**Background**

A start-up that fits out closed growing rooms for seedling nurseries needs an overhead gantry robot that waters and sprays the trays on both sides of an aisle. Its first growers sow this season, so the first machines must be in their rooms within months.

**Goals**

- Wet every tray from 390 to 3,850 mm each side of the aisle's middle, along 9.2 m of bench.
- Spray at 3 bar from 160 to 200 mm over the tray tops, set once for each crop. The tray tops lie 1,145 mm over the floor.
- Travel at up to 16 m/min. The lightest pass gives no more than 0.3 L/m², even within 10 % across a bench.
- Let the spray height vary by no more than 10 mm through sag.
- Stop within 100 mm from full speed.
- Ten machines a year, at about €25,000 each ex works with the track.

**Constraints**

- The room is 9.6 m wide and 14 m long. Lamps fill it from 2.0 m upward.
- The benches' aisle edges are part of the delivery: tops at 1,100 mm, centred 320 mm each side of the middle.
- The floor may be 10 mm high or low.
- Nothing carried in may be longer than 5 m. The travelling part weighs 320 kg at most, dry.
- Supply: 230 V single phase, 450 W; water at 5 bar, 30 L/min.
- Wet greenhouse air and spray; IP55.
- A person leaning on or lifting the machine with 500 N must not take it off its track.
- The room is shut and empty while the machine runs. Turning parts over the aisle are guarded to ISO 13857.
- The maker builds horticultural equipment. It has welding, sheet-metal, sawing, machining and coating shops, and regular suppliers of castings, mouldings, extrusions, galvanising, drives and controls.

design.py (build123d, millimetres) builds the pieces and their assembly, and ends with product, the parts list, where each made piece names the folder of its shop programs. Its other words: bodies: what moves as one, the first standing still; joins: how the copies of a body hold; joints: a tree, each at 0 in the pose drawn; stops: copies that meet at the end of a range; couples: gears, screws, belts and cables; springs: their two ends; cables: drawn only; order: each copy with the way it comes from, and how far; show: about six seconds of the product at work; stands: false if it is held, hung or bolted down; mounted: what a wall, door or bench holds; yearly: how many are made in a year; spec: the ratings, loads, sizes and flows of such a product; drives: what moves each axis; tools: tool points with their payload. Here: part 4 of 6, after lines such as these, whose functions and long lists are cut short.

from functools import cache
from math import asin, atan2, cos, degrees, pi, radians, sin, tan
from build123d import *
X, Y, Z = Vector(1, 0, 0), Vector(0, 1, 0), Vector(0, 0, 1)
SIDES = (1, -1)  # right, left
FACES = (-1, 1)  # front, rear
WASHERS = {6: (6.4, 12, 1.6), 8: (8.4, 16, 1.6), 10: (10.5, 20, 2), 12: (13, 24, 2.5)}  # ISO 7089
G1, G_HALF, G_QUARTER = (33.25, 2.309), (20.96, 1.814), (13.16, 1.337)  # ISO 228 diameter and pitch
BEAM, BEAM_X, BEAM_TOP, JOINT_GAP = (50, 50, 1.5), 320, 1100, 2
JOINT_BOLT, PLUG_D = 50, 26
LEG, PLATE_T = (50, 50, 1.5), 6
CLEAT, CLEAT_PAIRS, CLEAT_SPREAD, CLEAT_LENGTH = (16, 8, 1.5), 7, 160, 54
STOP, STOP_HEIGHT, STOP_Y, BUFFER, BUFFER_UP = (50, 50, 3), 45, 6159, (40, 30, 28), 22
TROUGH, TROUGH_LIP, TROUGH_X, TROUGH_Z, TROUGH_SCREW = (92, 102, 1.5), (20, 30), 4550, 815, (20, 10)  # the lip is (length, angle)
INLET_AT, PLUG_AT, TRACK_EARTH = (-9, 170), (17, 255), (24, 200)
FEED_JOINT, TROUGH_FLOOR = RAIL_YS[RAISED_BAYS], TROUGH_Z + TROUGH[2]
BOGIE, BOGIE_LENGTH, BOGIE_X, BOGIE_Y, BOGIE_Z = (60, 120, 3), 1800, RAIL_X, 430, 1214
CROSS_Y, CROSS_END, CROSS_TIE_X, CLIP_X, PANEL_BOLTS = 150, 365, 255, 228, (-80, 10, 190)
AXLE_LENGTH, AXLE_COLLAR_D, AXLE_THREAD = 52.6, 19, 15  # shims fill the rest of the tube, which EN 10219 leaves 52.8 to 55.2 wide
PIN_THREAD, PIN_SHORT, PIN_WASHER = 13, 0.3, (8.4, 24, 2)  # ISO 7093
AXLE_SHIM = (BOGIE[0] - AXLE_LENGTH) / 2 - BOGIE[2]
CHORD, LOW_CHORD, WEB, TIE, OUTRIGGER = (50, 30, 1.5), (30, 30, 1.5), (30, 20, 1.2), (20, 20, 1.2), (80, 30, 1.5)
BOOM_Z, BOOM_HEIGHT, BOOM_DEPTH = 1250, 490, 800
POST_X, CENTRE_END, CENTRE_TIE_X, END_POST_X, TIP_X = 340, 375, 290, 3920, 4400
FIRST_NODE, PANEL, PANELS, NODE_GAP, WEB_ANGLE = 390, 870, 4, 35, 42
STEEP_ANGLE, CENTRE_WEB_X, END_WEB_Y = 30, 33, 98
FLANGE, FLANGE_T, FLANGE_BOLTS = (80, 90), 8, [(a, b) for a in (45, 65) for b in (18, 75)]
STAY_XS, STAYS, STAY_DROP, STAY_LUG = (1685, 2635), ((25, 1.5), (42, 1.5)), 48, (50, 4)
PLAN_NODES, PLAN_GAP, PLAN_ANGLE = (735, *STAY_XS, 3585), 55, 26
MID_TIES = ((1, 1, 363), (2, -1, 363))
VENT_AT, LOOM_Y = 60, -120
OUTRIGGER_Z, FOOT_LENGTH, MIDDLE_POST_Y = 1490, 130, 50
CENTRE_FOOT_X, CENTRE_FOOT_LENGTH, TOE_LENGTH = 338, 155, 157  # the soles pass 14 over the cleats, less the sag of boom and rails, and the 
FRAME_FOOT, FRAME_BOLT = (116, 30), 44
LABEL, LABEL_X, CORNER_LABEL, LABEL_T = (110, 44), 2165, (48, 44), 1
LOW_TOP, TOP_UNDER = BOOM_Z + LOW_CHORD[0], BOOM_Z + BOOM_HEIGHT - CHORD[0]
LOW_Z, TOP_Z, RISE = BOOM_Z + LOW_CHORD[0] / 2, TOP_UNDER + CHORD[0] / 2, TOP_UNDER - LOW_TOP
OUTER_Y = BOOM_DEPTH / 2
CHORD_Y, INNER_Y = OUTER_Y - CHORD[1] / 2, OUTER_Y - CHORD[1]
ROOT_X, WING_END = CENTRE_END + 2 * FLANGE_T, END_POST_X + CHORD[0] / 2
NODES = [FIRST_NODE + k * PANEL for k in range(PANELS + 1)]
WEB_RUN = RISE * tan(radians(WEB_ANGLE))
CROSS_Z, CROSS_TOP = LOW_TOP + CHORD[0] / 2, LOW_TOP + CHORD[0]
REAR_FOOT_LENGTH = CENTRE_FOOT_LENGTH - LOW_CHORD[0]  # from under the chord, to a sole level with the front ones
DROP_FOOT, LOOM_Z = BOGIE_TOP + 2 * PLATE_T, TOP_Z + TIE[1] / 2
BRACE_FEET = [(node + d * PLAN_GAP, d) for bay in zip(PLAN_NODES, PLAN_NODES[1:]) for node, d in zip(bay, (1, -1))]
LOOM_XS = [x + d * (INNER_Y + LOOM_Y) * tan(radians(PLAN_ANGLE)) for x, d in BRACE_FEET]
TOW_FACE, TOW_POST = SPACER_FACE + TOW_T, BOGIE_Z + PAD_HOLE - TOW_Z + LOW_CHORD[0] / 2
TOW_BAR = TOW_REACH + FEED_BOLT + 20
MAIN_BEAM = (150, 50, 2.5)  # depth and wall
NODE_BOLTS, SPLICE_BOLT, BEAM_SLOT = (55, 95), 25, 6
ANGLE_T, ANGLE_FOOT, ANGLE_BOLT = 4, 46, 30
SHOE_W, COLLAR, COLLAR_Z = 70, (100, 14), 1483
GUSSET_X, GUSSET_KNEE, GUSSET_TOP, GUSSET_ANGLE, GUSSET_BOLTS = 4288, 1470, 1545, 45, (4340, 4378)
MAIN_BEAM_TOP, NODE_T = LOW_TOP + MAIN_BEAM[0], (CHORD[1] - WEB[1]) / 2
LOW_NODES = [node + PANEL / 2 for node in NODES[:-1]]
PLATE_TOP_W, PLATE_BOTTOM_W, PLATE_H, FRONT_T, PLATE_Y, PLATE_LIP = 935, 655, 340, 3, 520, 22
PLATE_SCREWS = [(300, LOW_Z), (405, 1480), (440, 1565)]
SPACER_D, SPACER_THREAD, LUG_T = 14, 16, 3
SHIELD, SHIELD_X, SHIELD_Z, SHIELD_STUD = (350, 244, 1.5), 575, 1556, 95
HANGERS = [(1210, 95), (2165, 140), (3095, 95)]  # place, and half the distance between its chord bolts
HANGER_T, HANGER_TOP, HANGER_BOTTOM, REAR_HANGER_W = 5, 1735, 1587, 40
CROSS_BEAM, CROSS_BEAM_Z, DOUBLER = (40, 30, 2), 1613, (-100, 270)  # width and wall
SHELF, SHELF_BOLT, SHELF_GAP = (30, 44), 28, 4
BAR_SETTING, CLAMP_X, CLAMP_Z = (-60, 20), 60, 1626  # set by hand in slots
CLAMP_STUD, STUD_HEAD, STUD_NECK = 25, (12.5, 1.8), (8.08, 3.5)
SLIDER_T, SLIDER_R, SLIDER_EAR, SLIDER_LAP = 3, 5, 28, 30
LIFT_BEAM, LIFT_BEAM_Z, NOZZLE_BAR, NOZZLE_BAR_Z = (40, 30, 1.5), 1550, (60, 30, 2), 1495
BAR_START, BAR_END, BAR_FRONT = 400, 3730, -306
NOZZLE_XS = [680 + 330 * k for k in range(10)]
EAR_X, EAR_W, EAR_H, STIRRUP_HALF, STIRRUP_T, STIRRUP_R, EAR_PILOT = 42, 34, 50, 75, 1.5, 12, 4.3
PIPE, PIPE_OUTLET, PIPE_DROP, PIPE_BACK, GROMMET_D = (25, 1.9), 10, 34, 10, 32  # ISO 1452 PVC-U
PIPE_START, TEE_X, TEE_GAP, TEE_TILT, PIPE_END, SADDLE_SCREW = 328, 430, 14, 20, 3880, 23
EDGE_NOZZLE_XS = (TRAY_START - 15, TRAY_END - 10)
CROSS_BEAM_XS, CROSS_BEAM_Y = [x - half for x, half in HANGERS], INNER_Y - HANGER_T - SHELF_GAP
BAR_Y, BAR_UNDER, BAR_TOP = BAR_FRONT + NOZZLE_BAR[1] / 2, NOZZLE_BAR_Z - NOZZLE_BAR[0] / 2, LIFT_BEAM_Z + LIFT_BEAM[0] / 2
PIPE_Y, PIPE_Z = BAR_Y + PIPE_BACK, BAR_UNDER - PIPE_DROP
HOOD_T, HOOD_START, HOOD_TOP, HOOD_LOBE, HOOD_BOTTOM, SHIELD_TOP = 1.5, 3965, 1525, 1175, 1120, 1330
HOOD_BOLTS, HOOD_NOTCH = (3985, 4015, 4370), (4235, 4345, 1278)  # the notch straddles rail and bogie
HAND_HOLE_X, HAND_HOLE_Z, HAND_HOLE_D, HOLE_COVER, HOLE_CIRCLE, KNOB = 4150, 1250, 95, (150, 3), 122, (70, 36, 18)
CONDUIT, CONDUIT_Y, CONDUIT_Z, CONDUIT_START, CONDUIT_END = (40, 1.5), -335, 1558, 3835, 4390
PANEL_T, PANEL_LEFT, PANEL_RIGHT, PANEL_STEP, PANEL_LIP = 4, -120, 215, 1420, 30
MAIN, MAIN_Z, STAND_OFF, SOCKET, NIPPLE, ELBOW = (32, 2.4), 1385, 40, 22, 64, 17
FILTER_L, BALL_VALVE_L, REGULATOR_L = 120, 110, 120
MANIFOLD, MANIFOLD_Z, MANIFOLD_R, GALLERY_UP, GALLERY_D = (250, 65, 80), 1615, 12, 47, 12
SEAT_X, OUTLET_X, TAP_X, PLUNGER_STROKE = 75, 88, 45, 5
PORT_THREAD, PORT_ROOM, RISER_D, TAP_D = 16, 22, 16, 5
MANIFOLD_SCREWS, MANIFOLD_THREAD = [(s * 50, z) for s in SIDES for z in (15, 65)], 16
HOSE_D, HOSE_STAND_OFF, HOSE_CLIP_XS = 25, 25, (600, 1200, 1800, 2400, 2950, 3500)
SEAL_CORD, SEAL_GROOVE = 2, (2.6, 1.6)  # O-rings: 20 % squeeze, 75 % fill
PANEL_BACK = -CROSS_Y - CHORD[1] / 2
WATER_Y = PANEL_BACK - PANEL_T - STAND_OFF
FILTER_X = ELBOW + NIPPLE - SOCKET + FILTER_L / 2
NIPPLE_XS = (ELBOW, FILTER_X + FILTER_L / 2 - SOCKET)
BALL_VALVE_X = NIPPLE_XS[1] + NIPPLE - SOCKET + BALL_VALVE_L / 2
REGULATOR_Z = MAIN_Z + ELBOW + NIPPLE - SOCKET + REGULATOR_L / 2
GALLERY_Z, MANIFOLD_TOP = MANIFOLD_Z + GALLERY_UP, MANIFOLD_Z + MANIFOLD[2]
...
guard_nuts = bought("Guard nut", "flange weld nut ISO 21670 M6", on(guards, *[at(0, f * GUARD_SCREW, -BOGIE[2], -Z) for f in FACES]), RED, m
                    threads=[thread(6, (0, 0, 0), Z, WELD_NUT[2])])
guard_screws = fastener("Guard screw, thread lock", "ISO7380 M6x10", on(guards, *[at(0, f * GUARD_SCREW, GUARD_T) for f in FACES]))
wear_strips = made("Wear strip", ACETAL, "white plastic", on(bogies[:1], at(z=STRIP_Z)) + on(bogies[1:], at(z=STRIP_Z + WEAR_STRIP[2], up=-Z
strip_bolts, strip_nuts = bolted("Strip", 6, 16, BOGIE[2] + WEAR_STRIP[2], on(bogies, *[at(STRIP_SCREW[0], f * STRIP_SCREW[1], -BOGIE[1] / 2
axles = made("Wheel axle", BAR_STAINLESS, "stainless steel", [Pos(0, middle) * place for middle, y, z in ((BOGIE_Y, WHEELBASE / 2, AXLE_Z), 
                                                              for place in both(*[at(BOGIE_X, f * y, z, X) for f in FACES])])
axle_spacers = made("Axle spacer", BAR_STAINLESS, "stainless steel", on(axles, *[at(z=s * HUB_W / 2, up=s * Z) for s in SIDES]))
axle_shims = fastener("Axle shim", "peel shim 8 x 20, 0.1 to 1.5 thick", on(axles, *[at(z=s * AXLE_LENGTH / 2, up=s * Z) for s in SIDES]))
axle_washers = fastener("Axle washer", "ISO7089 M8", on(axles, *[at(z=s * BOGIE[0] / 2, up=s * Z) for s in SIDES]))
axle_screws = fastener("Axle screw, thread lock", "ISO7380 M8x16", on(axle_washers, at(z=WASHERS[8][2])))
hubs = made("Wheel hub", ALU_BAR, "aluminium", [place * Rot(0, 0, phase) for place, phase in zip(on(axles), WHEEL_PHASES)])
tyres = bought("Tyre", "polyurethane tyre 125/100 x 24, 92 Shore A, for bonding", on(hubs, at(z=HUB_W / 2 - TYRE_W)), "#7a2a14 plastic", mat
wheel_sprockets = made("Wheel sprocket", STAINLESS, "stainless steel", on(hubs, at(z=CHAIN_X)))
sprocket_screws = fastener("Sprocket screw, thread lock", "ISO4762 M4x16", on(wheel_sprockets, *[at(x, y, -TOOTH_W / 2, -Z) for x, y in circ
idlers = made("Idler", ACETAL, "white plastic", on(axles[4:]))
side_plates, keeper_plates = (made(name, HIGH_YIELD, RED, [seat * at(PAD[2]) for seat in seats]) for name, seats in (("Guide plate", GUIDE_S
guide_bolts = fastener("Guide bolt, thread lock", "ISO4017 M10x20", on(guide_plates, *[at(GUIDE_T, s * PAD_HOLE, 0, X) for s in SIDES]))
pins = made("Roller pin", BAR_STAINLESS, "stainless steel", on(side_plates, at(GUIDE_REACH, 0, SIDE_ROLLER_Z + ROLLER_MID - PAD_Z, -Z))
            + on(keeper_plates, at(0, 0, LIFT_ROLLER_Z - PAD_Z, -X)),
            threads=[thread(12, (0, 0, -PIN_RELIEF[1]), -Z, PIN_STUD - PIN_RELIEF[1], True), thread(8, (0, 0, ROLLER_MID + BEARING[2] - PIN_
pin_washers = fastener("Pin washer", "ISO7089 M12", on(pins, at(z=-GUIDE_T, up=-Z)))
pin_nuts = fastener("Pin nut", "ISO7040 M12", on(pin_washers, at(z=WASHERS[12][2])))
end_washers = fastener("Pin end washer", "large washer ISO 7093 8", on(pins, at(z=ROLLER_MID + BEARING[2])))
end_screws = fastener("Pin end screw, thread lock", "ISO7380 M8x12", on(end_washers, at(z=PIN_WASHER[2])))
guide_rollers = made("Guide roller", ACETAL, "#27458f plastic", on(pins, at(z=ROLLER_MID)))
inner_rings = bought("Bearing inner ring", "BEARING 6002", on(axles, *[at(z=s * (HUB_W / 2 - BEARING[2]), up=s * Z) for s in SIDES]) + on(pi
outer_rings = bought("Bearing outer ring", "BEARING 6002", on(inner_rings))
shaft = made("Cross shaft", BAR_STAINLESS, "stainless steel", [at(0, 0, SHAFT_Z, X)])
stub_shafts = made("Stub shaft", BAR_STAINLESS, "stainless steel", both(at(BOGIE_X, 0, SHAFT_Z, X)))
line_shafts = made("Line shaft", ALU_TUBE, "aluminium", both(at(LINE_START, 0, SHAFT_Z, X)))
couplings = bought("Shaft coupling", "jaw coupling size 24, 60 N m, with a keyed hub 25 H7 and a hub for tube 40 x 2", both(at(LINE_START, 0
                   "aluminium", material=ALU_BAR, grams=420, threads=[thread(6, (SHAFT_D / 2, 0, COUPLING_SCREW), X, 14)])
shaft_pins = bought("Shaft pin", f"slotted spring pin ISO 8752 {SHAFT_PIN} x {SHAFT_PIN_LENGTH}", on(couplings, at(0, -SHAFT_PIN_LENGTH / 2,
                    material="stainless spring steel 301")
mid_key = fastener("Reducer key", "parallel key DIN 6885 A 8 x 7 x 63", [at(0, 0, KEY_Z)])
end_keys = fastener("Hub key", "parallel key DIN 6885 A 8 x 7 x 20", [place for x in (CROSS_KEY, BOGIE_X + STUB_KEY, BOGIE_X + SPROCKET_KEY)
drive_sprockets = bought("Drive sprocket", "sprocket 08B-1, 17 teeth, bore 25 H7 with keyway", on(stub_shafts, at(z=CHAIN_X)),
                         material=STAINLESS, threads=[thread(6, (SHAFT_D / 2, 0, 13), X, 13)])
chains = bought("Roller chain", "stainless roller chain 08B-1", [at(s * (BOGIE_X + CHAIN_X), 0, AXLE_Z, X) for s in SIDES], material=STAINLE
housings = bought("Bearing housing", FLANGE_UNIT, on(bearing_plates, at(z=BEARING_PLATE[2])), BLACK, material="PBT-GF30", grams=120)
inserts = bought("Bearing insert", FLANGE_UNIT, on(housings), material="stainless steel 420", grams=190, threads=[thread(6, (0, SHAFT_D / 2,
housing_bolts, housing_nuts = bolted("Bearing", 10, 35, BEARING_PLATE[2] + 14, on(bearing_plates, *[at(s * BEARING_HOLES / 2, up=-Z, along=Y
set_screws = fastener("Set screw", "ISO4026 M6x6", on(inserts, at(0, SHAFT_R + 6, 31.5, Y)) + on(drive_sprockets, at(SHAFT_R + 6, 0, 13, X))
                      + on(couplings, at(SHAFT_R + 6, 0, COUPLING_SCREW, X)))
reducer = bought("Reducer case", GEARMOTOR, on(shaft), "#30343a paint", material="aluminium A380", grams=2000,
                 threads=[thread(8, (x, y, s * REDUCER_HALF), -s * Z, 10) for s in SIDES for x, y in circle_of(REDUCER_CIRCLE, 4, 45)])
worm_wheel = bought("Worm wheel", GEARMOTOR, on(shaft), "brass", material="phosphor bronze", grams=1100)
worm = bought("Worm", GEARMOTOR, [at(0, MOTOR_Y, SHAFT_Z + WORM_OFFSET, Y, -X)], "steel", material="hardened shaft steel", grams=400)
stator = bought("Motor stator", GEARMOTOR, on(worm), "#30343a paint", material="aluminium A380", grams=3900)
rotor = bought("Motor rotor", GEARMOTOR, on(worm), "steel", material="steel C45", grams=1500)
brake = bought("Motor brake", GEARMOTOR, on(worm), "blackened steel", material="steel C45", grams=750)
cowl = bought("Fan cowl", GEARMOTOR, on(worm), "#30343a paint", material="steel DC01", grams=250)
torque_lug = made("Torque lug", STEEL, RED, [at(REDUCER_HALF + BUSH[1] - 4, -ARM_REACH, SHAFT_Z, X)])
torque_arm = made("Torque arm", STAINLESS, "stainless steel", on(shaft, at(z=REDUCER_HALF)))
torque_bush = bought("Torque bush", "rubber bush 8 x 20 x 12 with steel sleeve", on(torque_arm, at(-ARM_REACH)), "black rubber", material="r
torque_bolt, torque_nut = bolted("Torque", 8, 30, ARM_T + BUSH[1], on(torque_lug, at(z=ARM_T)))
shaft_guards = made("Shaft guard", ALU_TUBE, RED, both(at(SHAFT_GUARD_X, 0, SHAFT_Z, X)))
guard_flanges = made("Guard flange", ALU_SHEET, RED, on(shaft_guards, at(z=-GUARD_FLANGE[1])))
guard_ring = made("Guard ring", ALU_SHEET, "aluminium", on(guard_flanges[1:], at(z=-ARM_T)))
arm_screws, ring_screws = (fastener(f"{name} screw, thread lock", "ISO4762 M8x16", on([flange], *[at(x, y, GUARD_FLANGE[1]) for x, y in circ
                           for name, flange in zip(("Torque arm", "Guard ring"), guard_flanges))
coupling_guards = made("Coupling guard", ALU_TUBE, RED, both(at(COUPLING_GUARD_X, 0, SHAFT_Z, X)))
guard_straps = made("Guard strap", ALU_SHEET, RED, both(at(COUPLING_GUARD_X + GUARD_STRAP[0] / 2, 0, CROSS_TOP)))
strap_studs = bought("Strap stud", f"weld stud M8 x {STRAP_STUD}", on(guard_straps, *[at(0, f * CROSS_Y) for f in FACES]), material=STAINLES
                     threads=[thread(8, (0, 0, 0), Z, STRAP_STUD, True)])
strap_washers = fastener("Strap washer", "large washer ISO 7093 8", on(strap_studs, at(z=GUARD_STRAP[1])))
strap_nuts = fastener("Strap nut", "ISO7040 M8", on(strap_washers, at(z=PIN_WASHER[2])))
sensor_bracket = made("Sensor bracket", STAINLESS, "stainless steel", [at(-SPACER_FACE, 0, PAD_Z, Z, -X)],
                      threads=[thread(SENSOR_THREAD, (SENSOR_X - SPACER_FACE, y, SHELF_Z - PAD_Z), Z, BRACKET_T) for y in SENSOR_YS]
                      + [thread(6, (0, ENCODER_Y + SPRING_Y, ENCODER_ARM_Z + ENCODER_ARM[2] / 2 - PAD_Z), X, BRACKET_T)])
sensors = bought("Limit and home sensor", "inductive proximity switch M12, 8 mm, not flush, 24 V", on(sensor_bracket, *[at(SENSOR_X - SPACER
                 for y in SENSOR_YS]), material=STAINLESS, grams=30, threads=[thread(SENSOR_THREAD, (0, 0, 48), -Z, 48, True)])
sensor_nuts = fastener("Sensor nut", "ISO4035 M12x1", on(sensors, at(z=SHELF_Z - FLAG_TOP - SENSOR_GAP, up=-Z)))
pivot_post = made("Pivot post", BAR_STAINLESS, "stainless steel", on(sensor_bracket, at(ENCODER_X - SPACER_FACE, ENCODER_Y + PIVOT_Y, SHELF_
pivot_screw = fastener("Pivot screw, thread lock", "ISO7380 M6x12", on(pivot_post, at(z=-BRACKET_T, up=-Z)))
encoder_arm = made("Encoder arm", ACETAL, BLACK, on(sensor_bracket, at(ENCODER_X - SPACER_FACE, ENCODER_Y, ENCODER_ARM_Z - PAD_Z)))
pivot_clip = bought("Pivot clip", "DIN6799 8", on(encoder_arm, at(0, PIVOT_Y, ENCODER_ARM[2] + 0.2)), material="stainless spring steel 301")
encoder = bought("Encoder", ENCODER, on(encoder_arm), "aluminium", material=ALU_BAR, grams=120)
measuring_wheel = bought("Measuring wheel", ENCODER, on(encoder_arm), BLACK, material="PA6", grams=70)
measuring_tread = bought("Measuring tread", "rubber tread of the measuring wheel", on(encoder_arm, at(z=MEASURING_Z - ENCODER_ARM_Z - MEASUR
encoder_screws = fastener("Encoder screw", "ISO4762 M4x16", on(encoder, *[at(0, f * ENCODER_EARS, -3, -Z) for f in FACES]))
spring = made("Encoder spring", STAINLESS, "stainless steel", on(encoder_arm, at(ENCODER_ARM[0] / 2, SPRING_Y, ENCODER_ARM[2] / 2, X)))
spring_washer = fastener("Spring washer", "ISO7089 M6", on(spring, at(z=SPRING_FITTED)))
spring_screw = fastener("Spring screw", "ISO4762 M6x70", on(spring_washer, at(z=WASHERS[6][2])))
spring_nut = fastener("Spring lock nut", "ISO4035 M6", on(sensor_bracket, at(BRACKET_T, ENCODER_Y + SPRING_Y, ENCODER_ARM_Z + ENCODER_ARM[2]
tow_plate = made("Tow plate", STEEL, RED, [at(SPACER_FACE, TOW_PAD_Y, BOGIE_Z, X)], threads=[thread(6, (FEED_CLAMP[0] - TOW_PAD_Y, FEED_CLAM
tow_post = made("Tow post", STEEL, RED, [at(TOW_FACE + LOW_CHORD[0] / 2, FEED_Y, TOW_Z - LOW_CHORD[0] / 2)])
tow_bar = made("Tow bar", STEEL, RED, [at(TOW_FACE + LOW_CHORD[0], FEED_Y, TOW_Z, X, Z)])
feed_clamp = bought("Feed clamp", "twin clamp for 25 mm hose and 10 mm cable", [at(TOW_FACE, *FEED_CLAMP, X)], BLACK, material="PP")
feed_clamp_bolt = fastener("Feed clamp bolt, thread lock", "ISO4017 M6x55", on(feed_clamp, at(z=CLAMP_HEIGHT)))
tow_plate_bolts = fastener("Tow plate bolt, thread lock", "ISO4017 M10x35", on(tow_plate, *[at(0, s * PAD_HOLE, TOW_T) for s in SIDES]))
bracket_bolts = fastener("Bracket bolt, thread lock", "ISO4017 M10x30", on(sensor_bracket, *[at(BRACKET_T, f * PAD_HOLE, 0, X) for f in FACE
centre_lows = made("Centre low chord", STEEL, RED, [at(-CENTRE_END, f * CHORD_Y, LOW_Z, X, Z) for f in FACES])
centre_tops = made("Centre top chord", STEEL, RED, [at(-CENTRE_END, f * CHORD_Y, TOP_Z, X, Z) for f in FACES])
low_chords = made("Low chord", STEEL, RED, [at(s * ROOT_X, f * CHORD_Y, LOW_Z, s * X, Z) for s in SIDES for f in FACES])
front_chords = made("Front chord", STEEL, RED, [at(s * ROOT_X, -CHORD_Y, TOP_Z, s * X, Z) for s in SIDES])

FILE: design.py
rear_chords = made("Rear chord", STEEL, RED, [at(s * ROOT_X, CHORD_Y, TOP_Z, s * X, Z) for s in SIDES])
top_chords = [chord for pair in zip(front_chords, rear_chords) for chord in pair]
posts = made("Post", STEEL, RED, [at(s * POST_X, f * CHORD_Y, LOW_TOP, Z, -s * X) for f in FACES for s in SIDES]
             + [at(s * END_POST_X, f * CHORD_Y, LOW_TOP, Z, s * X) for s in SIDES for f in FACES] + [at(s * END_POST_X, MIDDLE_POST_Y, LOW_TOP, Z, s * X) for s in SIDES])
centre_posts, end_posts, middle_posts = posts[:4], posts[4:8], posts[8:]
diagonals = made("Diagonal", STEEL, RED, [leaning(s * (node - d * (NODE_GAP + WEB_RUN)), f * CHORD_Y, LOW_TOP, Z, s * d * X, WEB_ANGLE)
                                         for s in SIDES for f in FACES for panel in zip(NODES, NODES[1:]) for node, d in zip(panel, (-1, 1))])
steep = made("Steep diagonal", STEEL, RED, [leaning(s * CENTRE_WEB_X, f * CHORD_Y, LOW_TOP, Z, s * X, STEEP_ANGLE) for f in FACES for s in SIDES]
             + [leaning(s * END_POST_X, f * END_WEB_Y, LOW_TOP, Z, f * Y, STEEP_ANGLE) for s in SIDES for f in FACES])
centre_diagonals, end_diagonals = steep[:4], steep[4:]
frame_ties = made("Frame tie", STEEL, RED, [at(s * x, -INNER_Y, z, Y, s * X) for x, z in (
    (CENTRE_TIE_X, TOP_Z), (CROSS_TIE_X, LOW_Z), (END_POST_X, LOW_Z), (END_POST_X, TOP_UNDER + CHORD[1] / 2)) for s in SIDES])
centre_ties, cross_ties, end_low_ties, end_top_ties = (share(frame_ties, k, 4) for k in range(4))
cross_members = made("Cross member", STEEL, RED, [at(-CROSS_END, f * CROSS_Y, CROSS_Z, X, Z) for f in FACES])
mid_ties = made("Mid tie", STEEL, RED, [leaning(s * (NODES[k] - d * (NODE_GAP + drop * WEB_RUN / RISE)), WEB[1] / 2 - CHORD_Y, TOP_UNDER - drop, Z, s * d * X, WEB_ANGLE)
                                       * at(up=s * d * Y) for s in SIDES for k, d, drop in MID_TIES])
plan_braces = made("Plan brace", STEEL, RED, [leaning(s * x, -INNER_Y, TOP_Z, Y, s * d * X, PLAN_ANGLE) for s in SIDES for x, d in BRACE_FEET])
outriggers = made("Outrigger", STEEL, RED, [at(s * WING_END, f * CHORD_Y, OUTRIGGER_Z, s * X, Z) for s in SIDES for f in FACES])
drop_posts = made("Drop post", STEEL, RED, [at(s * BOGIE_X, f * CHORD_Y, DROP_FOOT, Z, -s * X) for s in SIDES for f in FACES])
centre_feet = made("Centre foot", STEEL, RED, [at(s * CENTRE_FOOT_X, -CROSS_Y, LOW_TOP, -Z) for s in SIDES])
rear_feet = made("Rear foot", STEEL, RED, [at(s * CENTRE_FOOT_X, CHORD_Y, BOOM_Z, -Z) for s in SIDES])
toes = made("Foot toe", STEEL, RED, [at(s * (CENTRE_FOOT_X + (CHORD[0] + WEB[1]) / 2), -CROSS_Y, BOOM_Z, -Z, Y) for s in SIDES])
toe_plugs = bought("Toe plug", "tube plug 30 x 20", on(toes, at(up=-Z), at(z=TOE_LENGTH)), BLACK, material="LDPE")
tip_feet = made("Parking foot", STEEL, RED, both(at(END_POST_X, 0, BOOM_Z, -Z)))
VENTED = [(tube, section) for tubes, section in ((posts + frame_ties + drop_posts, CHORD), (diagonals + steep, WEB), (mid_ties + plan_braces, TIE)) for tube in tubes]
vent_plugs = bought("Vent plug", "sealing plug 4", [place_of(tube) * at(section[0] / 2, 0, VENT_AT, X) for tube, section in VENTED], "#b01610 plastic", material="rubber EPDM")
# The bare faces of the flanges are put together with zinc paste
flanges = made("Wing flange", HIGH_YIELD, RED, flange_places(CENTRE_END + FLANGE_T / 2) + flange_places(ROOT_X - FLANGE_T / 2))
centre_flanges, wing_flanges = flanges[:8], flanges[8:]
flange_bolts, flange_nuts = bolted("Flange", 8, 30, 2 * FLANGE_T, [at(s * ROOT_X, p.position.Y, p.position.Z, s * X) for k, s in enumerate(SIDES)
                                                                 for p in on(share(wing_flanges, k), *[at(*hole) for hole in FLANGE_BOLTS])])
frame_feet = made("Frame foot", STEEL, RED, on(drop_posts, at(z=-PLATE_T)) + on(drop_posts, at(z=-2 * PLATE_T)))
post_feet, bogie_feet = frame_feet[:4], frame_feet[4:]
frame_washers = fastener("Frame washer", "ISO7089 M10", on(post_feet, *[at(s * FRAME_BOLT, 0, PLATE_T) for s in SIDES]))
frame_bolts, frame_nuts = bolted("Frame", 10, 30, WASHERS[10][2] + 2 * PLATE_T, on(frame_washers, at(z=WASHERS[10][2])))
chord_plugs = bought("Chord plug", "tube plug 50 x 30", on(top_chords, at(z=WING_END - ROOT_X)) + on(centre_feet, at(z=CENTRE_FOOT_LENGTH))
                     + on(tip_feet, at(z=FOOT_LENGTH)) + on(cross_members, at(up=-Z), at(z=2 * CROSS_END)) + on(rear_feet, at(z=REAR_FOOT_LENGTH)), BLACK, material="LDPE")
low_plugs = bought("Low chord plug", "tube plug 30 x 30", on(low_chords, at(z=WING_END - ROOT_X)) + on(tow_post, at(up=-Z), at(z=TOW_POST))
                   + on(tow_bar, at(z=TOW_BAR)), BLACK, material="LDPE")
outrigger_plugs = bought("Outrigger plug", "tube plug 80 x 30", on(outriggers, at(z=TIP_X - WING_END)), BLACK, material="LDPE")
stay_lugs = made("Stay lug", ALU_SHEET, "aluminium", [at(s * x, f * INNER_Y, TOP_Z, -f * Y, -Z) for s in SIDES for x in STAY_XS for f in FACES])
inner_stays = made("Inner stay", ALU_TUBE, "aluminium", on(stay_lugs[::4], at(STAY_DROP, 0, STAY_LUG[1])))
outer_stays = made("Outer stay", ALU_TUBE, "aluminium", on(stay_lugs[2::4], at(STAY_DROP, 0, STAY_LUG[1])))
stays = [tube for pair in zip(inner_stays, outer_stays) for tube in pair]
stay_plugs = bought("Stay plug", "LDPE hole plug 20", on(stay_lugs, at(STAY_DROP, up=-Z)), BLACK, material="LDPE")
stay_bolts, stay_nuts = bolted("Stay", 8, 45, CHORD[1] + STAY_LUG[1], on(stay_lugs, at(z=-CHORD[1], up=-Z)))
labels = made("Chord label", "ABS", "white plastic", [at(s * LABEL_X, -OUTER_Y, TOP_Z, -Y) for s in SIDES])
corner_labels = made("Corner label", "ABS", "white plastic", [at(s * END_POST_X, -OUTER_Y, TOP_Z, -Y) for s in SIDES])
cable_clips = bought("Cable clip", "self-adhesive cable clip 36 x 10", [at(s * CLIP_X, f * CROSS_Y, CROSS_TOP) for s in SIDES for f in FACES]
                     + [at(s * CENTRE_TIE_X, LOOM_Y, TOP_Z + CHORD[1] / 2, Z, Y) for s in SIDES] + [at(s * x, LOOM_Y, LOOM_Z, Z, Y) for s in SIDES for x in LOOM_XS], BLACK, material="PA6")
shields = made("Splash shield", ALU_SHEET, RED, [at(s * SHIELD_X, CHORD_Y + (WEB[1] + SHIELD[2]) / 2, SHIELD_Z, -s * Y, s * X) for s in SIDES])
weld_studs = bought("Weld stud", "weld stud M6 x 10", [at(FRAME_EARTH, OUTER_Y, CABINET_Z - CABINET_BOLTS[1] / 2, -Y),
                    *[at(s * (SHIELD_X + x), CHORD_Y + WEB[1] / 2, SHIELD_Z + z, Y) for s in SIDES for x, z in shield_studs()], *[at(x, INNER_Y, LOW_Z, -Y) for x in HOSE_CLIP_XS]],
                    material=STAINLESS, threads=[thread(6, (0, 0, 0), Z, STUD_LENGTH, True)])
diagonal_studs, hose_studs = weld_studs[1:5], weld_studs[5:]
shield_nuts = fastener("Shield nut", "ISO7040 M6", on(diagonal_studs, at(z=SHIELD[2])))
hose_clips = bought("Hose clip", "pipe clip 25 with M6 insert", on(hose_studs, at(z=HOSE_STAND_OFF, up=X, along=-Z)), BLACK, material="PP",
                    threads=[thread(6, (HOSE_STAND_OFF, 0, 0), -X, STUD_LENGTH + 1)])

# Main beam and front plate
main_beams = made("Main beam", ALU_TUBE, RED, [at(s * JOINT_GAP / 2, -OUTER_Y - MAIN_BEAM[1] / 2, LOW_TOP + MAIN_BEAM[0] / 2, s * X, s * Z) for s in SIDES])
main_plugs = bought("Main beam plug", "tube plug 150 x 50", on(main_beams, at(z=TIP_X - JOINT_GAP / 2)), BLACK, material="LDPE")
node_plates = made("Node plate", STEEL, RED, [at(s * x, NODE_T - OUTER_Y, LOW_TOP, -Y) for s in SIDES for x in LOW_NODES])
splice_plate = made("Splice plate", STEEL, RED, [at(0, NODE_T - OUTER_Y, LOW_TOP, -Y)])
shoes = made("Post shoe", STEEL, RED, [at(s * END_POST_X, -OUTER_Y, MAIN_BEAM_TOP) for s in SIDES])
collars = made("Post collar", STEEL, RED, [at(s * END_POST_X, -OUTER_Y, COLLAR_Z + PLATE_T / 2, s * Z, s * X) for s in SIDES])
gussets = [made(f"{side} gusset", STEEL, RED, [at(s * GUSSET_X, -OUTER_Y, MAIN_BEAM_TOP)])[0] for s, side in zip(SIDES, ("Right", "Left"))]
BEAM_SEATS = [seat for s in SIDES for seat in (*[(at(s * x, -OUTER_Y, LOW_TOP + up, Y), NODE_T) for x in (SPLICE_BOLT, *LOW_NODES) for up in NODE_BOLTS],
                                              *[(at(s * x, -OUTER_Y - ANGLE_BOLT, MAIN_BEAM_TOP), ANGLE_T) for x in (END_POST_X, *GUSSET_BOLTS)])]
main_nuts, main_washers, main_bolts = blind_bolted("Main beam", BEAM_SEATS)
front_plate = made("Front plate", ALU_SHEET, NAVY, [at(0, -PLATE_Y, BOOM_Z)])
plate_lugs = made("Plate lug", STEEL, RED, [at(s * POST_X, LUG_T / 2 - INNER_Y, PLATE_SCREWS[1][1], -s * Y, s * X) for s in SIDES])
short_spacers = made("Short spacer", ALU_BAR, "aluminium", [at(s * x, -OUTER_Y, z, -Y) for s in SIDES for x, z in PLATE_SCREWS[:1]])
long_spacers = made("Long spacer", ALU_BAR, "aluminium", [at(s * x, -INNER_Y, z, -Y) for s in SIDES for x, z in PLATE_SCREWS[1:]])
spacer_bolts = fastener("Short spacer bolt", "ISO4017 M6x40", on(short_spacers, at(z=-LOW_CHORD[1], up=-Z)))
lug_bolts = fastener("Long spacer bolt", "ISO4017 M6x16", on(long_spacers, at(z=-LUG_T, up=-Z)))
plate_screws = fastener("Front plate screw", "ISO7380 M6x16", [at(s * x, -PLATE_Y, z, -Y) for s in SIDES for x, z in PLATE_SCREWS])

# Spray bars
brackets, wide_brackets = (made(name, ALU_SHEET, RED, [at(s * x, HANGER_T / 2 - INNER_Y, TOP_Z, -s * Y, s * X) for s in SIDES for x, _ in row])
                           for name, row in (("Hanger bracket", HANGERS[::2]), ("Wide hanger bracket", HANGERS[1:2])))
front_hangers = [plate for k in (0, 1) for plate in (brackets[2 * k], wide_brackets[k], brackets[2 * k + 1])]
rear_hangers = made("Rear hanger", ALU_SHEET, RED, [at(s * x, INNER_Y, TOP_Z, -Y) for s in SIDES for x in CROSS_BEAM_XS])
hanger_bolts, hanger_nuts = bolted("Hanger", 8, 45, CHORD[1] + HANGER_T, [at(s * (x + d * half), f * OUTER_Y, TOP_Z, f * Y) for s in SIDES for x, half in HANGERS
                                                                         for d, f in ((1, -1), (-1, -1), (-1, 1))])
cross_beams = made("Cross beam", ALU_TUBE, IVORY, [at(s * x, -CROSS_BEAM_Y, CROSS_BEAM_Z, Y, Z) for s in SIDES for x in CROSS_BEAM_XS])
shelves = made("Hanger shelf", ALU_SHEET, RED, [at(s * x, f * (INNER_Y - HANGER_T), CROSS_BEAM_Z - CROSS_BEAM[0] / 2, Z, -f * Y) for s in SIDES for x in CROSS_BEAM_XS for f in FACES])
shelf_nuts, shelf_washers, shelf_bolts = blind_bolted("Cross beam", [(seat, HANGER_T) for seat in on(shelves, at(SHELF_BOLT, up=-Z))])
doublers = made("Doubler", ALU_TUBE, IVORY, on(cross_beams[1::3], at(CROSS_BEAM[0], 0, CROSS_BEAM_Y + DOUBLER[0])))
doubler_plugs = bought("Doubler plug", "tube plug 40 x 30", on(doublers, at(up=-Z), at(z=DOUBLER[1] - DOUBLER[0])), "white plastic", material="LDPE")
sliders = made("Slider", ALU_SHEET, RED, [at(s * x, HANGER_T - INNER_Y, BAR_TOP) for s in SIDES for x, _ in HANGERS])
clamp_washers = fastener("Clamp washer", "large washer ISO 7093 8", on(sliders, *[at(s * CLAMP_X, SLIDER_T, CLAMP_Z - BAR_TOP, Y) for s in SIDES]))
# The studs are coated with their bracket, with the thread masked
clamp_studs = bought("Clamp stud", "self-clinching stud M8 x 25 with a ribbed neck", on(clamp_washers, at(z=-SLIDER_T - HANGER_T)), RED, material=STAINLESS,
                     threads=[thread(8, (0, 0, HANGER_T), Z, CLAMP_STUD - HANGER_T, True)])
clamp_nuts = fastener("Clamp nut", "ISO7040 M8", on(clamp_washers, at(z=PIN_WASHER[2])))
lift_beams = made("Lift beam", ALU_TUBE, RED, [at(s * BAR_START, BAR_Y, LIFT_BEAM_Z, s * X, Z) for s in SIDES])
nozzle_bars = made("Nozzle bar", ALU_TUBE, RED, [at(s * BAR_START, BAR_Y, NOZZLE_BAR_Z, s * X, Z) for s in SIDES])
hangers = made("Nozzle hanger", ALU_SHEET, "aluminium", [at(s * x, BAR_Y, BAR_UNDER) for s in SIDES for x in NOZZLE_XS])
ear_screws = fastener("Ear screw", "TAPPING 5.5x13", on(hangers, *[at(s * EAR_X, -NOZZLE_BAR[1] / 2 - STIRRUP_T, NOZZLE_BAR[0] / 2, -Y) for s in SIDES]))
spray_pipes = made("Spray pipe", "PVC", PVC_GREY, [at(s * (TEE_X + TEE_GAP), PIPE_Y, PIPE_Z, s * X, -Z) for s in SIDES])
edge_pipes = made("Edge pipe", "PVC", PVC_GREY, [at(s * PIPE_START, PIPE_Y, PIPE_Z, s * X, -Z) for s in SIDES])
feed_tees = bought("Feed tee", "PVC tee 25 with a branch for 19 mm hose and crimped ferrule", [at(s * TEE_X, PIPE_Y, PIPE_Z, -Z.rotate(Axis.X, -TEE_TILT)) for s in SIDES], PVC_GREY, material="PVC")
flush_caps = bought("Flush cap", "PVC flush cap 25", [at(s * x, PIPE_Y, PIPE_Z, s * d * X) for s in SIDES for x, d in ((PIPE_START, -1), (PIPE_END, 1))], PVC_GREY, material="PVC")
grommets = bought("Grommet", "rubber grommet 25 x 32", on(hangers, *[at(s * (STIRRUP_HALF - STIRRUP_T / 2), PIPE_BACK, -PIPE_DROP, s * X) for s in SIDES]), "black rubber", material="rubber EPDM")
nozzles = bought("Nozzle body", "anti-drip nozzle body for 25 mm pipe, with strainer and O-ring",
                 [at(s * x, PIPE_Y, PIPE_Z, Z, -s * X) for s in SIDES for x in (*EDGE_NOZZLE_XS, *NOZZLE_XS)], BLACK, material="PP-GF30", grams=35,
                 threads=[thread((20, 1.5), (0, 0, -56), -Z, 10, True)])
nozzle_clamps = bought("Nozzle clamp", "saddle clamp of the nozzle body, with M4 inserts", on(nozzles), BLACK, material="PP-GF30", grams=12,
                       threads=[thread(4, (0, f * SADDLE_SCREW, 0.5), Z, 10.5) for f in FACES])
saddle_screws = fastener("Saddle screw", "ISO4762 M4x16", on(nozzles, *[at(0, f * SADDLE_SCREW, -5, -Z) for f in FACES]))
# All fans lie across the travel; the off-centre tips throw toward the middle of the bench and make up its two edges
nozzle_caps, aisle_caps, wall_caps = (bought(name, f"cap with {tip} L/min at 3 bar", on(share(nozzles, 0)[part] + share(nozzles, 1)[part]), finish, material=ACETAL, grams=8,
                                             threads=[thread((20, 1.5), (0, 0, -56), -Z, 10)]) for name, tip, part, finish in (
    ("Nozzle cap", "flat fan tip 110-03, 1.2", slice(2, None), "#2a78c8 plastic"),
    ("Aisle edge cap", "off-centre flat fan tip 10 + 55 degrees, 0.6", slice(0, 1), "#2f9a4a plastic"),
    ("Wall edge cap", "off-centre flat fan tip 10 + 40 degrees, 0.25", slice(1, 2), "#e08a1c plastic")))

# Wing tips
hoods = made("Tip hood", ALU_SHEET, RED, both(at(HAND_HOLE_X, 0, HAND_HOLE_Z)))
hole_covers = made("Hand hole cover", ALU_SHEET, RED, on(hoods, *[at(0, f * INNER_Y, 0, f * Y) for f in FACES]))
hole_bolts, hole_nuts = bolted("Hand hole", 6, 12, HOLE_COVER[1] + HOOD_T, on(hole_covers, *[at(x, y, HOLE_COVER[1]) for x, y in circle_of(HOLE_CIRCLE, 4)]))
knobs = bought("Cover knob", "bar knob 70 with through hole", on(hole_covers, at(z=HOLE_COVER[1])), BLACK, material="PA6")
knob_bolts, knob_nuts = bolted("Knob", 6, 30, KNOB[2] + HOLE_COVER[1], on(knobs, at(z=KNOB[2])))
holders = bought("Conduit holder", "tube clip 40 with foot", [at(s * x, CONDUIT_Y, CONDUIT_Z) for s in SIDES for x in HOOD_BOLTS[:2]], BLACK, material="PA6", grams=60)
holder_bolts, holder_nuts = bolted("Holder", 6, 55, OUTRIGGER[1] + HOOD_T + 15, [at(s * x, -OUTER_Y, OUTRIGGER_Z, -Y) for s in SIDES for x in HOOD_BOLTS[:2]])
hood_bolts, hood_nuts = bolted("Hood", 6, 40, OUTRIGGER[1] + HOOD_T, [at(s * x, OUTER_Y, OUTRIGGER_Z, Y) for s in SIDES for x in HOOD_BOLTS])

gusset_bolts, gusset_nuts = bolted("Gusset", 6, 45, ANGLE_T + OUTRIGGER[1] + HOOD_T, [at(s * HOOD_BOLTS[2], -OUTER_Y - ANGLE_T, OUTRIGGER_Z, -Y) for s in SIDES])
conduits = made("Conduit", ALU_TUBE, "aluminium", [at(s * CONDUIT_START, CONDUIT_Y, CONDUIT_Z, s * X) for s in SIDES])
conduit_bushes = bought("Conduit bush", "rubber end bush for 40 mm tube", on(conduits, at(up=-Z), at(z=CONDUIT_END - CONDUIT_START)), "grey rubber", material="rubber EPDM")

# Water group
BALL_VALVE = "PVC union ball valve 32, PN10"
SOLENOID = "cartridge solenoid valve G1, pilot-operated with forced lift, inlet at the nose, 0 to 10 bar, normally closed, 24 V DC 18 W, IP65"
panel = made("Water panel", ALU_SHEET, NAVY, [at(0, PANEL_BACK, CROSS_Z)])
panel_bolts, panel_nuts = bolted("Panel", 6, 45, PANEL_T + CHORD[1], on(panel, *[at(x, -PANEL_T, 0, -Y) for x in PANEL_BOLTS]))
manifold = made("Manifold", ACETAL, BLACK, [at(0, WATER_Y, GALLERY_Z)])
elbow = bought("Elbow", "PVC elbow 32", [at(0, WATER_Y, MAIN_Z)], PVC_GREY, material="PVC")
nipples = made("Nipple", "PVC", PVC_GREY, on(elbow, at(z=ELBOW), *[at(x, up=X) for x in NIPPLE_XS]))
pipe_clips = bought("Pipe clip", "pipe clip 32 with M6 insert", on(nipples[1:], at(z=NIPPLE / 2)), BLACK, material="PP", threads=[thread(6, (STAND_OFF, 0, 0), -X, 16)])
panel_screws = fastener("Panel screw", "ISO7380 M6x16", on(pipe_clips, at(STAND_OFF + PANEL_T, up=X)) + [at(x, PANEL_BACK, MANIFOLD_Z + z, Y) for x, z in MANIFOLD_SCREWS])
line_filter = bought("Filter", "line filter 32, 150 mesh, with unions and screw-off bowl", on(elbow, at(FILTER_X, up=X)), BLACK, material="PVC", grams=300)
ball_valve = bought("Ball valve", BALL_VALVE, on(elbow, at(BALL_VALVE_X, up=X)), PVC_GREY, material="PVC", grams=230)
valve_ball = bought("Valve ball", BALL_VALVE, on(ball_valve), "#2a62c8 plastic", material="PVC", grams=50)
inlet_tail = bought("Inlet tail", "PVC spigot 32 to 19 mm hose, with crimped ferrule", on(ball_valve, at(z=BALL_VALVE_L / 2)), PVC_GREY, material="PVC")
regulator = bought("Regulator", "pressure regulator 32 with unions, set to 3 bar", [at(0, WATER_Y, REGULATOR_Z)], PVC_GREY, material="PVC", grams=350)
adaptor = bought("Adaptor", "PVC adaptor 32 to G1", on(manifold, at(z=-GALLERY_UP, up=-Z)), PVC_GREY, material="PVC", threads=[thread(G1, (0, 0, 0), -Z, PORT_THREAD - 2, True)])
outlet_tails = bought("Outlet tail", "hose end G1/2 for 19 mm hose, with crimped ferrule", on(manifold, *[at(s * OUTLET_X, 0, -GALLERY_UP, -Z) for s in SIDES]), BLACK,
                      material="PP", threads=[thread(G_HALF, (0, 0, 0), -Z, PORT_THREAD - 2, True)])
solenoids = bought("Solenoid valve", SOLENOID, on(manifold, *[at(s * MANIFOLD[0] / 2, up=s * X) for s in SIDES]), material=STAINLESS, grams=520,
                   threads=[thread(G1, (0, 0, 0), -Z, PORT_THREAD - 2, True)])
plungers = bought("Valve plunger", SOLENOID, on(solenoids), material=STAINLESS, grams=60)
gauge = bought("Pressure gauge", "pressure gauge 50, 0 to 6 bar, G1/4", on(manifold, at(-TAP_X, 0, MANIFOLD_TOP - GALLERY_Z)), material=STAINLESS, grams=110,
               threads=[thread(G_QUARTER, (0, 0, 0), -Z, 12, True)])
pressure_switch = bought("Pressure switch", "pressure switch G1/4, 1 to 6 bar, 24 V", on(manifold, at(TAP_X, 0, MANIFOLD_TOP - GALLERY_Z)), material=STAINLESS, grams=70,
                         threads=[thread(G_QUARTER, (0, 0, 0), -Z, 12, True)])
seals = [copy for name, inside, fittings in (("Large port seal", 33, adaptor + solenoids), ("Outlet seal", 21, outlet_tails), ("Small port seal", 13, gauge + pressure_switch))
         for copy in bought(name, f"ORING {inside}x{SEAL_CORD}", on(fittings, at(z=SEAL_GROOVE[1] / 2)), "black rubber", material="rubber EPDM")]

# Obstacle sensors: on each wing one looks forward from under the front chord, and one back from behind the rear chord
SONAR_UNIT = "ultrasonic obstacle sensor, wide beam, 2.5 m, 24 V 1 W, blind M6 inserts, IP67"
sonars = bought("Obstacle sensor", SONAR_UNIT, [at(s * SONAR_X, y, z, f * Y) for s in SIDES for f, y, z in ((-1, -INNER_Y, TOP_UNDER - SONAR[1] / 2), (1, OUTER_Y, TOP_Z))],
                "#a9a6a0 plastic", material="PBT-GF30", grams=110, threads=[thread(6, (s * SONAR_SCREW, 0, 0), Z, 12) for s in SIDES])
sonar_eyes = bought("Transducer", SONAR_UNIT, on(sonars, *[at(s * SONAR_EYE[0], 0, SONAR[2] - SONAR_EYE[1]) for s in SIDES]), BLACK, material="PBT-GF30", grams=2)
sensor_tabs = made("Sensor tab", STEEL, RED, on(sonars[::2], at(z=-LUG_T)))
front_sonar_screws, rear_sonar_screws = (fastener(f"{face} sensor screw", f"ISO7380 M6x{length}", on(sonars[k::2], *[at(s * SONAR_SCREW, 0, -grip, -Z) for s in SIDES]))
                                         for k, (face, length, grip) in enumerate((("Front", 12, LUG_T), ("Rear", 40, CHORD[1]))))

# Sleeves under the bolts that cross a tube
chord_sleeves = made("Chord sleeve", STEEL, RED, on(stay_bolts + hanger_bolts, at(up=-Z)))
stay_sleeves, hanger_sleeves = chord_sleeves[:8], chord_sleeves[8:]
small_sleeves = made("Small sleeve", STEEL, RED, on(gusset_bolts, at(z=-ANGLE_T, up=-Z)) + on(holder_bolts + hood_bolts + rear_sonar_screws + spacer_bolts + tow_nuts, at(up=-Z))
                     + [at(x, f * CROSS_Y - CHORD[1] / 2, CROSS_Z, Y) for f in FACES for x in PANEL_BOLTS])
gusset_sleeves, holder_sleeves, hood_sleeves, sonar_sleeves, spacer_sleeves, tow_sleeves, panel_sleeves = (
    small_sleeves[a:b] for a, b in ((0, 2), (2, 6), (6, 12), (12, 16), (16, 18), (18, 20), (20, 26)))

# Electrics
LAMP = "LED warning lamp 24 V 3 W, IP65"
RADIO_LINK = "radio link 24 V 2 W in a polycarbonate box with blind M5 inserts, IP66"
BUTTONS = "push-button station with start button and two-channel emergency stop, blind M5 inserts, IP66"
PALE = "#dfe2de plastic"
lamp_tab = made("Lamp tab", STEEL, RED, [at(0, LAMP_Y, BOOM_Z - LAMP_T)])
lamp = bought("Warning lamp", LAMP, on(lamp_tab), BLACK, material="PC", grams=120, threads=[thread((20, 1.5), (0, 0, 0), Z, 16, True)])
globe = bought("Lamp globe", LAMP, on(lamp_tab), "#ee2212 plastic", material="PC", grams=140)
lamp_nut = fastener("Lamp nut", "ISO4035 M20x1.5", on(lamp_tab, at(z=LAMP_T)))
radio_plate = made("Radio plate", STEEL, RED, [at(RADIO_X, -OUTER_Y, RADIO_Z, -Y)])
radio = bought("Radio box", RADIO_LINK, on(radio_plate, at(z=MOUNT_T)), PALE, material="PC", grams=330,
               threads=[thread((12, 1.5), (RADIO_GLAND, -RADIO[1] / 2, FRONT_GLAND_UP), Y, 3), *[thread(5, hole, Z, 10) for hole in grid(RADIO_SCREWS)]])
radio_lid = bought("Radio lid", RADIO_LINK, on(radio, at(z=RADIO[2] - 15)), PALE, material="PC", grams=90)
radio_screws = fastener("Radio screw", "ISO7380 M5x12", on(radio_plate, *[at(x, y, 0, -Z) for x, y in grid(RADIO_SCREWS)]))
station_bracket = made("Station bracket", STEEL, RED, [at(0, -OUTER_Y, TOP_UNDER)])
station = bought("Button station", BUTTONS, [at(0, -OUTER_Y, STATION_Z, -Y)], "#c4c8c6 plastic", material="PC", grams=280,
                 threads=[*[thread(5, (s * STATION_SCREW[0], STATION_SCREW[1] - STATION_Z, 0), Z, 12) for s in SIDES],
                          *[thread((12, 1.5), (x, -STATION[1] / 2, FRONT_GLAND_UP), Y, GLAND_SEAT) for x in STATION_GLANDS]])
start_button = bought("Start button", BUTTONS, on(station, at(-BUTTON_X, -4, STATION[2])), "#1fae6a plastic", material="PA6", grams=30)
front_stop = bought("Front stop button", BUTTONS, on(station, at(BUTTON_X, -4, STATION[2])), "#a81c24 plastic", material="PA6", grams=35)
station_screws = fastener("Station screw", "ISO7380 M5x12", [at(s * STATION_SCREW[0], STATION_T - OUTER_Y, STATION_SCREW[1], Y) for s in SIDES])
front_glands = bought("Front gland", "GLAND M12", on(radio, at(RADIO_GLAND, -RADIO[1] / 2, FRONT_GLAND_UP, -Y))
                      + on(station, *[at(x, -STATION[1] / 2, FRONT_GLAND_UP, -Y) for x in STATION_GLANDS]), "grey plastic", material="PA6")
box_bars = made("Box bar", HIGH_YIELD, RED, [at(0, OUTER_Y, CABINET_Z + f * CABINET_BOLTS[1] / 2, Y) for f in FACES])
box = bought("Control box", "stainless enclosure 500 x 300 x 150, IP66, with gland strips, vent, blind inserts and earth studs", [at(0, CABINET_Y, CABINET_Z, Y, -X)], material=STAINLESS, grams=4000,
             threads=[*[thread(6, (x, y, CHASSIS_UP), -Z, 10) for x, y in grid(CHASSIS_SCREWS)], *[thread(6, (x, y, CABINET[2]), -Z, 10) for x, y in grid(LID_SCREWS)],
                      *[thread(8, hole, Z, 10) for hole in grid(CABINET_BOLTS)], *[thread(6, foot, way, STUD_LENGTH, True) for foot, way in BOX_STUDS],
                      *[thread((d, 1.5), gland_mouth(side, row), Z, GLAND_STRIP) for side, row, d, _ in GLANDS.values()]])
box_washers = fastener("Box washer", "ISO7089 M8", on(box, *[at(x, y, -BOX_BAR[2], -Z) for x, y in grid(CABINET_BOLTS)]))
box_bolts = fastener("Box bolt, thread lock", "ISO4017 M8x16", on(box_washers, at(z=WASHERS[8][2])))
small_glands, large_glands = (bought(name, f"GLAND M{size}", on(box, *[at(*gland_mouth(side, row), -Z) for side, row, d, _ in GLANDS.values() if d == size]),
                                     "grey plastic", material="PA6") for name, size in (("Signal gland", 12), ("Power gland", 16)))
chassis = made("Chassis plate", ALU_SHEET, "aluminium", on(box, at(z=CHASSIS_UP)))
chassis_screws = fastener("Chassis screw", "ISO7380 M6x10", on(chassis, *[at(x, y, CHASSIS[2]) for x, y in grid(CHASSIS_SCREWS)]))
chassis_nuts = fastener("Chassis nut", "CLINCH M4", on(chassis, *[at(x, y, 0, -Z) for x, y in din_screws()]))
din_rails = bought("Mounting rail", "top-hat rail EN 60715 35 x 7.5", on(chassis, *[at(0, y, CHASSIS[2]) for y in ROW_YS], *[at(-s * TERMINAL_X, 0, CHASSIS[2], Z, Y) for s in SIDES]),
                   ZINC, material="galvanised steel DX51D")
din_rail_screws = fastener("Mounting rail screw, thread lock", "ISO7380 M4x8", on(din_rails, *[at(s * DIN_SCREW, 0, DIN_RAIL[2]) for s in SIDES]))
terminals = bought("Terminal strip", "double-level rail terminals 2.5 mm2 with earth terminals and end clamps",
                   on(din_rails[2:], *[at(s * DIN_LENGTH / 4, 0, DIN_RAIL[1]) for s in SIDES]), "grey plastic", material="PA6 V0", grams=480)
units = [copy for name, article, finish, grams in (
    ("Breaker", "residual-current circuit breaker with overcurrent fuse function, 230 V 6 A 30 mA", PALE, 190),
    ("Brake relay", "brake relay with rectifier, 24 V coil, 230 V 1 A", PALE, 80),
    ("Power supply", "power supply 230 V to 24 V DC 5 A", "#30343a plastic", 290),
    ("Safety relay", "two-channel safety relay for break contacts, 24 V, monitored reset", "#e8c41c plastic", 220),
    ("Inverter", "frequency inverter 230 V 0.37 kW 2.3 A with safe torque off and brake output", "#30343a plastic", 700),
    ("PLC", "PLC 24 V with encoder input, 14 inputs, 10 outputs and RS-485", "#50585e plastic", 400))
    for copy in bought(name, article, on([din_rails[UNITS[name][0]]], *[at(x, 0, DIN_RAIL[1]) for x in UNITS[name][1]]), finish, material="PC-ABS V0", grams=grams)]
lid = bought("Box lid", "enclosure lid 500 x 300 with foamed gasket and earth stud", on(box, at(z=CABINET[2])), material=STAINLESS, grams=1600,
             threads=[thread(6, LID_STUD, -Z, STUD_LENGTH, True)])
lid_screws = fastener("Lid screw", "ISO7380 M6x10", on(lid, *[at(x, y, 2) for x, y in grid(LID_SCREWS)]))
PANEL_THREAD = [thread((22, 1.5), (0, 0, 0), -Z, 14, True)]
rear_stop = bought("Rear stop button", "emergency stop button 40, 22 mm", on(lid, at(TERMINAL_X, ROW_YS[0], 2)), "#d01818 plastic", material="PA6", threads=PANEL_THREAD)
switch_knob = bought("Main switch knob", "lockable isolator knob, 22 mm", on(lid, at(-TERMINAL_X, ROW_YS[0], 2)), "#e8c41c plastic", material="PA6", threads=PANEL_THREAD)
reset_button = bought("Reset button", "push button 22 mm, blue", on(lid, at(TERMINAL_X, RESET_Y, 2)), "#2456a8 plastic", material="PA6", threads=PANEL_THREAD)
stop_contacts, reset_contacts, main_switch = (bought(name, article, on(head, at(z=-2, up=-Z)), BLACK, material="PA6 V0", grams=70, threads=[thread((22, 1.5), (0, 0, 0), Z, 14)]) for name, article, head in (
    ("Stop contact block", "contact block, two break contacts", rear_stop), ("Reset contact block", "contact block, one make contact", reset_button),
    ("Main switch", "two-pole isolator switch 230 V 16 A", switch_knob)))

# Earth points: track, chassis plate, boom frame, box inside, box outside, lid
earth_lugs = bought("Earth lug", "toothed ring terminal M6", [at(TROUGH_X + TRACK_EARTH[0], FEED_JOINT + TRACK_EARTH[1], TROUGH_FLOOR, Z, Y)] + on(chassis, at(*CHASSIS_EARTH, CHASSIS[2], Z, -X))
                    + on(weld_studs[:1], at(along=Y)) + on(box, *[at(*foot, way, along) for (foot, way), along in zip(BOX_STUDS, (-X, -Y))])
                    + on(lid, at(*LID_STUD, 0, -Z)), material="copper")
earth_bolts = fastener("Earth bolt", "ISO4017 M6x12", on(earth_lugs[:2], at(z=LUG[0])))
earth_nuts = fastener("Earth nut", "ISO7040 M6", [place * at(z=-t, up=-Z) for place, t in zip(on(earth_lugs), (TROUGH[2], CHASSIS[2]))] + on(earth_lugs[2:], at(z=LUG[0])))

def copies_of(name, piece):
    return [place * piece for place in PLACES[name]]


if __name__ == "__main__":
    assembly = Compound(children=[
        *copies_of("Leg", make_leg()),  # Leg
        *copies_of("Bench beam", make_bench_beam()),  # Bench beam
        *copies_of("End beam", make_end_beam()),  # End beam
        *copies_of("Cleat", make_cleat()),  # Cleat
        *copies_of("Cleat plug", tube_plug(CLEAT)),  # Cleat plug
        *copies_of("Beam plug", hole_plug(PLUG_D, BEAM[2], rim=4, head=2)),  # Beam plug
        *copies_of("Beam bolt", hex_bolt(8, 20)),  # Beam bolt
        *copies_of("Beam nut", lock_nut(8)),  # Beam nut
        *copies_of("Leg strut", make_leg_strut()),  # Leg strut
        *copies_of("Strut bolt", hex_bolt(8, 80)),  # Strut bolt
        *copies_of("Strut nut", lock_nut(8)),  # Strut nut
        *copies_of("Leg socket", make_leg_socket()),  # Leg socket
        *copies_of("Leg brace", make_leg_brace()),  # Leg brace
        *copies_of("Brace bolt", hex_bolt(8, 70)),  # Brace bolt
        *copies_of("Brace nut", lock_nut(8)),  # Brace nut
        *copies_of("Leg sleeve", make_leg_sleeve()),  # Leg sleeve
        *copies_of("Rail leg", make_rail_leg()),  # Rail leg
        *copies_of("Rail strut", make_rail_strut()),  # Rail strut
        *copies_of("Foot plate", make_foot_plate()),  # Foot plate
        *copies_of("Head plate", make_head_plate()),  # Head plate
        *copies_of("Rail seat", make_rail_seat()),  # Rail seat
        *copies_of("Levelling anchor", make_levelling_anchor()),  # Levelling anchor
        *copies_of("Anchor nut", make_anchor_nut()),  # Anchor nut
        *copies_of("Rail", make_rail()),  # Rail
        *copies_of("Rail bolt, thread lock", hex_bolt(8, 20)),  # Rail bolt, thread lock
        *copies_of("Rail nut", plain_nut(8, 13, 6.8)),  # Rail nut
        *copies_of("Rail end plate", make_rail_end_plate()),  # Rail end plate
        *copies_of("Stop post", make_stop_post()),  # Stop post
        *copies_of("Post plug", tube_plug(STOP)),  # Post plug
        *copies_of("Buffer", make_buffer()),  # Buffer
        *copies_of("Buffer nut", lock_nut(10)),  # Buffer nut
        *copies_of("Switch flag", make_switch_flag()),  # Switch flag
        *copies_of("Trough arm", make_trough_arm()),  # Trough arm
        *copies_of("Trough", make_trough()),  # Trough
        *copies_of("Low trough wall", make_low_trough_wall()),  # Low trough wall
        *copies_of("Trough wall", make_trough_wall()),  # Trough wall
        *copies_of("Trough riser", make_trough_riser()),  # Trough riser
        *copies_of("Riser bolt", button_screw(6, 60)),  # Riser bolt
        *copies_of("Riser nut", lock_nut(6)),  # Riser nut
        *copies_of("Trough bolt", button_screw(6, 12)),  # Trough bolt
        *copies_of("Trough nut", lock_nut(6)),  # Trough nut
        *copies_of("Water inlet", make_water_inlet()),  # Water inlet
        *copies_of("Inlet nut", thin_nut(G1[0], 41)),  # Inlet nut
        *copies_of("Supply plug", make_supply_plug()),  # Supply plug
        *copies_of("Plug nut", thin_nut(20, 30)),  # Plug nut
        *copies_of("Chain bracket", make_chain_bracket()),  # Chain bracket
        *copies_of("Chain anchor bolt", cap_screw(6, 16)),  # Chain anchor bolt
        *copies_of("Chain anchor nut", lock_nut(6)),  # Chain anchor nut
        *copies_of("Tow bolt", cap_screw(6, 45)),  # Tow bolt
        *copies_of("Tow nut", lock_nut(6)),  # Tow nut
        *copies_of("Right bogie tube", make_right_bogie_tube()),  # Right bogie tube
        *copies_of("Left bogie tube", make_left_bogie_tube()),  # Left bogie tube
        *copies_of("Pad", make_pad()),  # Pad
        *copies_of("Pad spacer", make_pad_spacer()),  # Pad spacer
        *copies_of("Bearing plate", make_bearing_plate()),  # Bearing plate
        *copies_of("Bogie cap", make_bogie_cap()),  # Bogie cap
        *copies_of("Bogie cap nut", clinch_nut(6)),  # Bogie cap nut
        *copies_of("Bogie cap screw, thread lock", button_screw(6, 12)),  # Bogie cap screw, thread lock
        *copies_of("Chain guard", make_chain_guard()),  # Chain guard
        *copies_of("Guard nut", make_weld_nut()),  # Guard nut
        *copies_of("Guard screw, thread lock", button_screw(6, 10)),  # Guard screw, thread lock
        *copies_of("Wear strip", make_wear_strip()),  # Wear strip
        *copies_of("Strip bolt", button_screw(6, 16)),  # Strip bolt
        *copies_of("Strip nut", lock_nut(6)),  # Strip nut
        *copies_of("Wheel axle", make_wheel_axle()),  # Wheel axle
        *copies_of("Axle spacer", make_axle_spacer()),  # Axle spacer
        *copies_of("Axle shim", ring(WASHERS[8][0], AXLE_COLLAR_D + 1, AXLE_SHIM)),  # Axle shim
        *copies_of("Axle washer", ring(*WASHERS[8])),  # Axle washer
        *copies_of("Axle screw, thread lock", button_screw(8, 16)),  # Axle screw, thread lock
        *copies_of("Wheel hub", make_wheel_hub()),  # Wheel hub
        *copies_of("Tyre", make_tyre()),  # Tyre
        *copies_of("Wheel sprocket", make_wheel_sprocket()),  # Wheel sprocket
        *copies_of("Sprocket screw, thread lock", cap_screw(4, 16)),  # Sprocket screw, thread lock
        *copies_of("Idler", make_idler()),  # Idler
        *copies_of("Guide plate", make_guide_plate()),  # Guide plate
        *copies_of("Keeper plate", make_keeper_plate()),  # Keeper plate
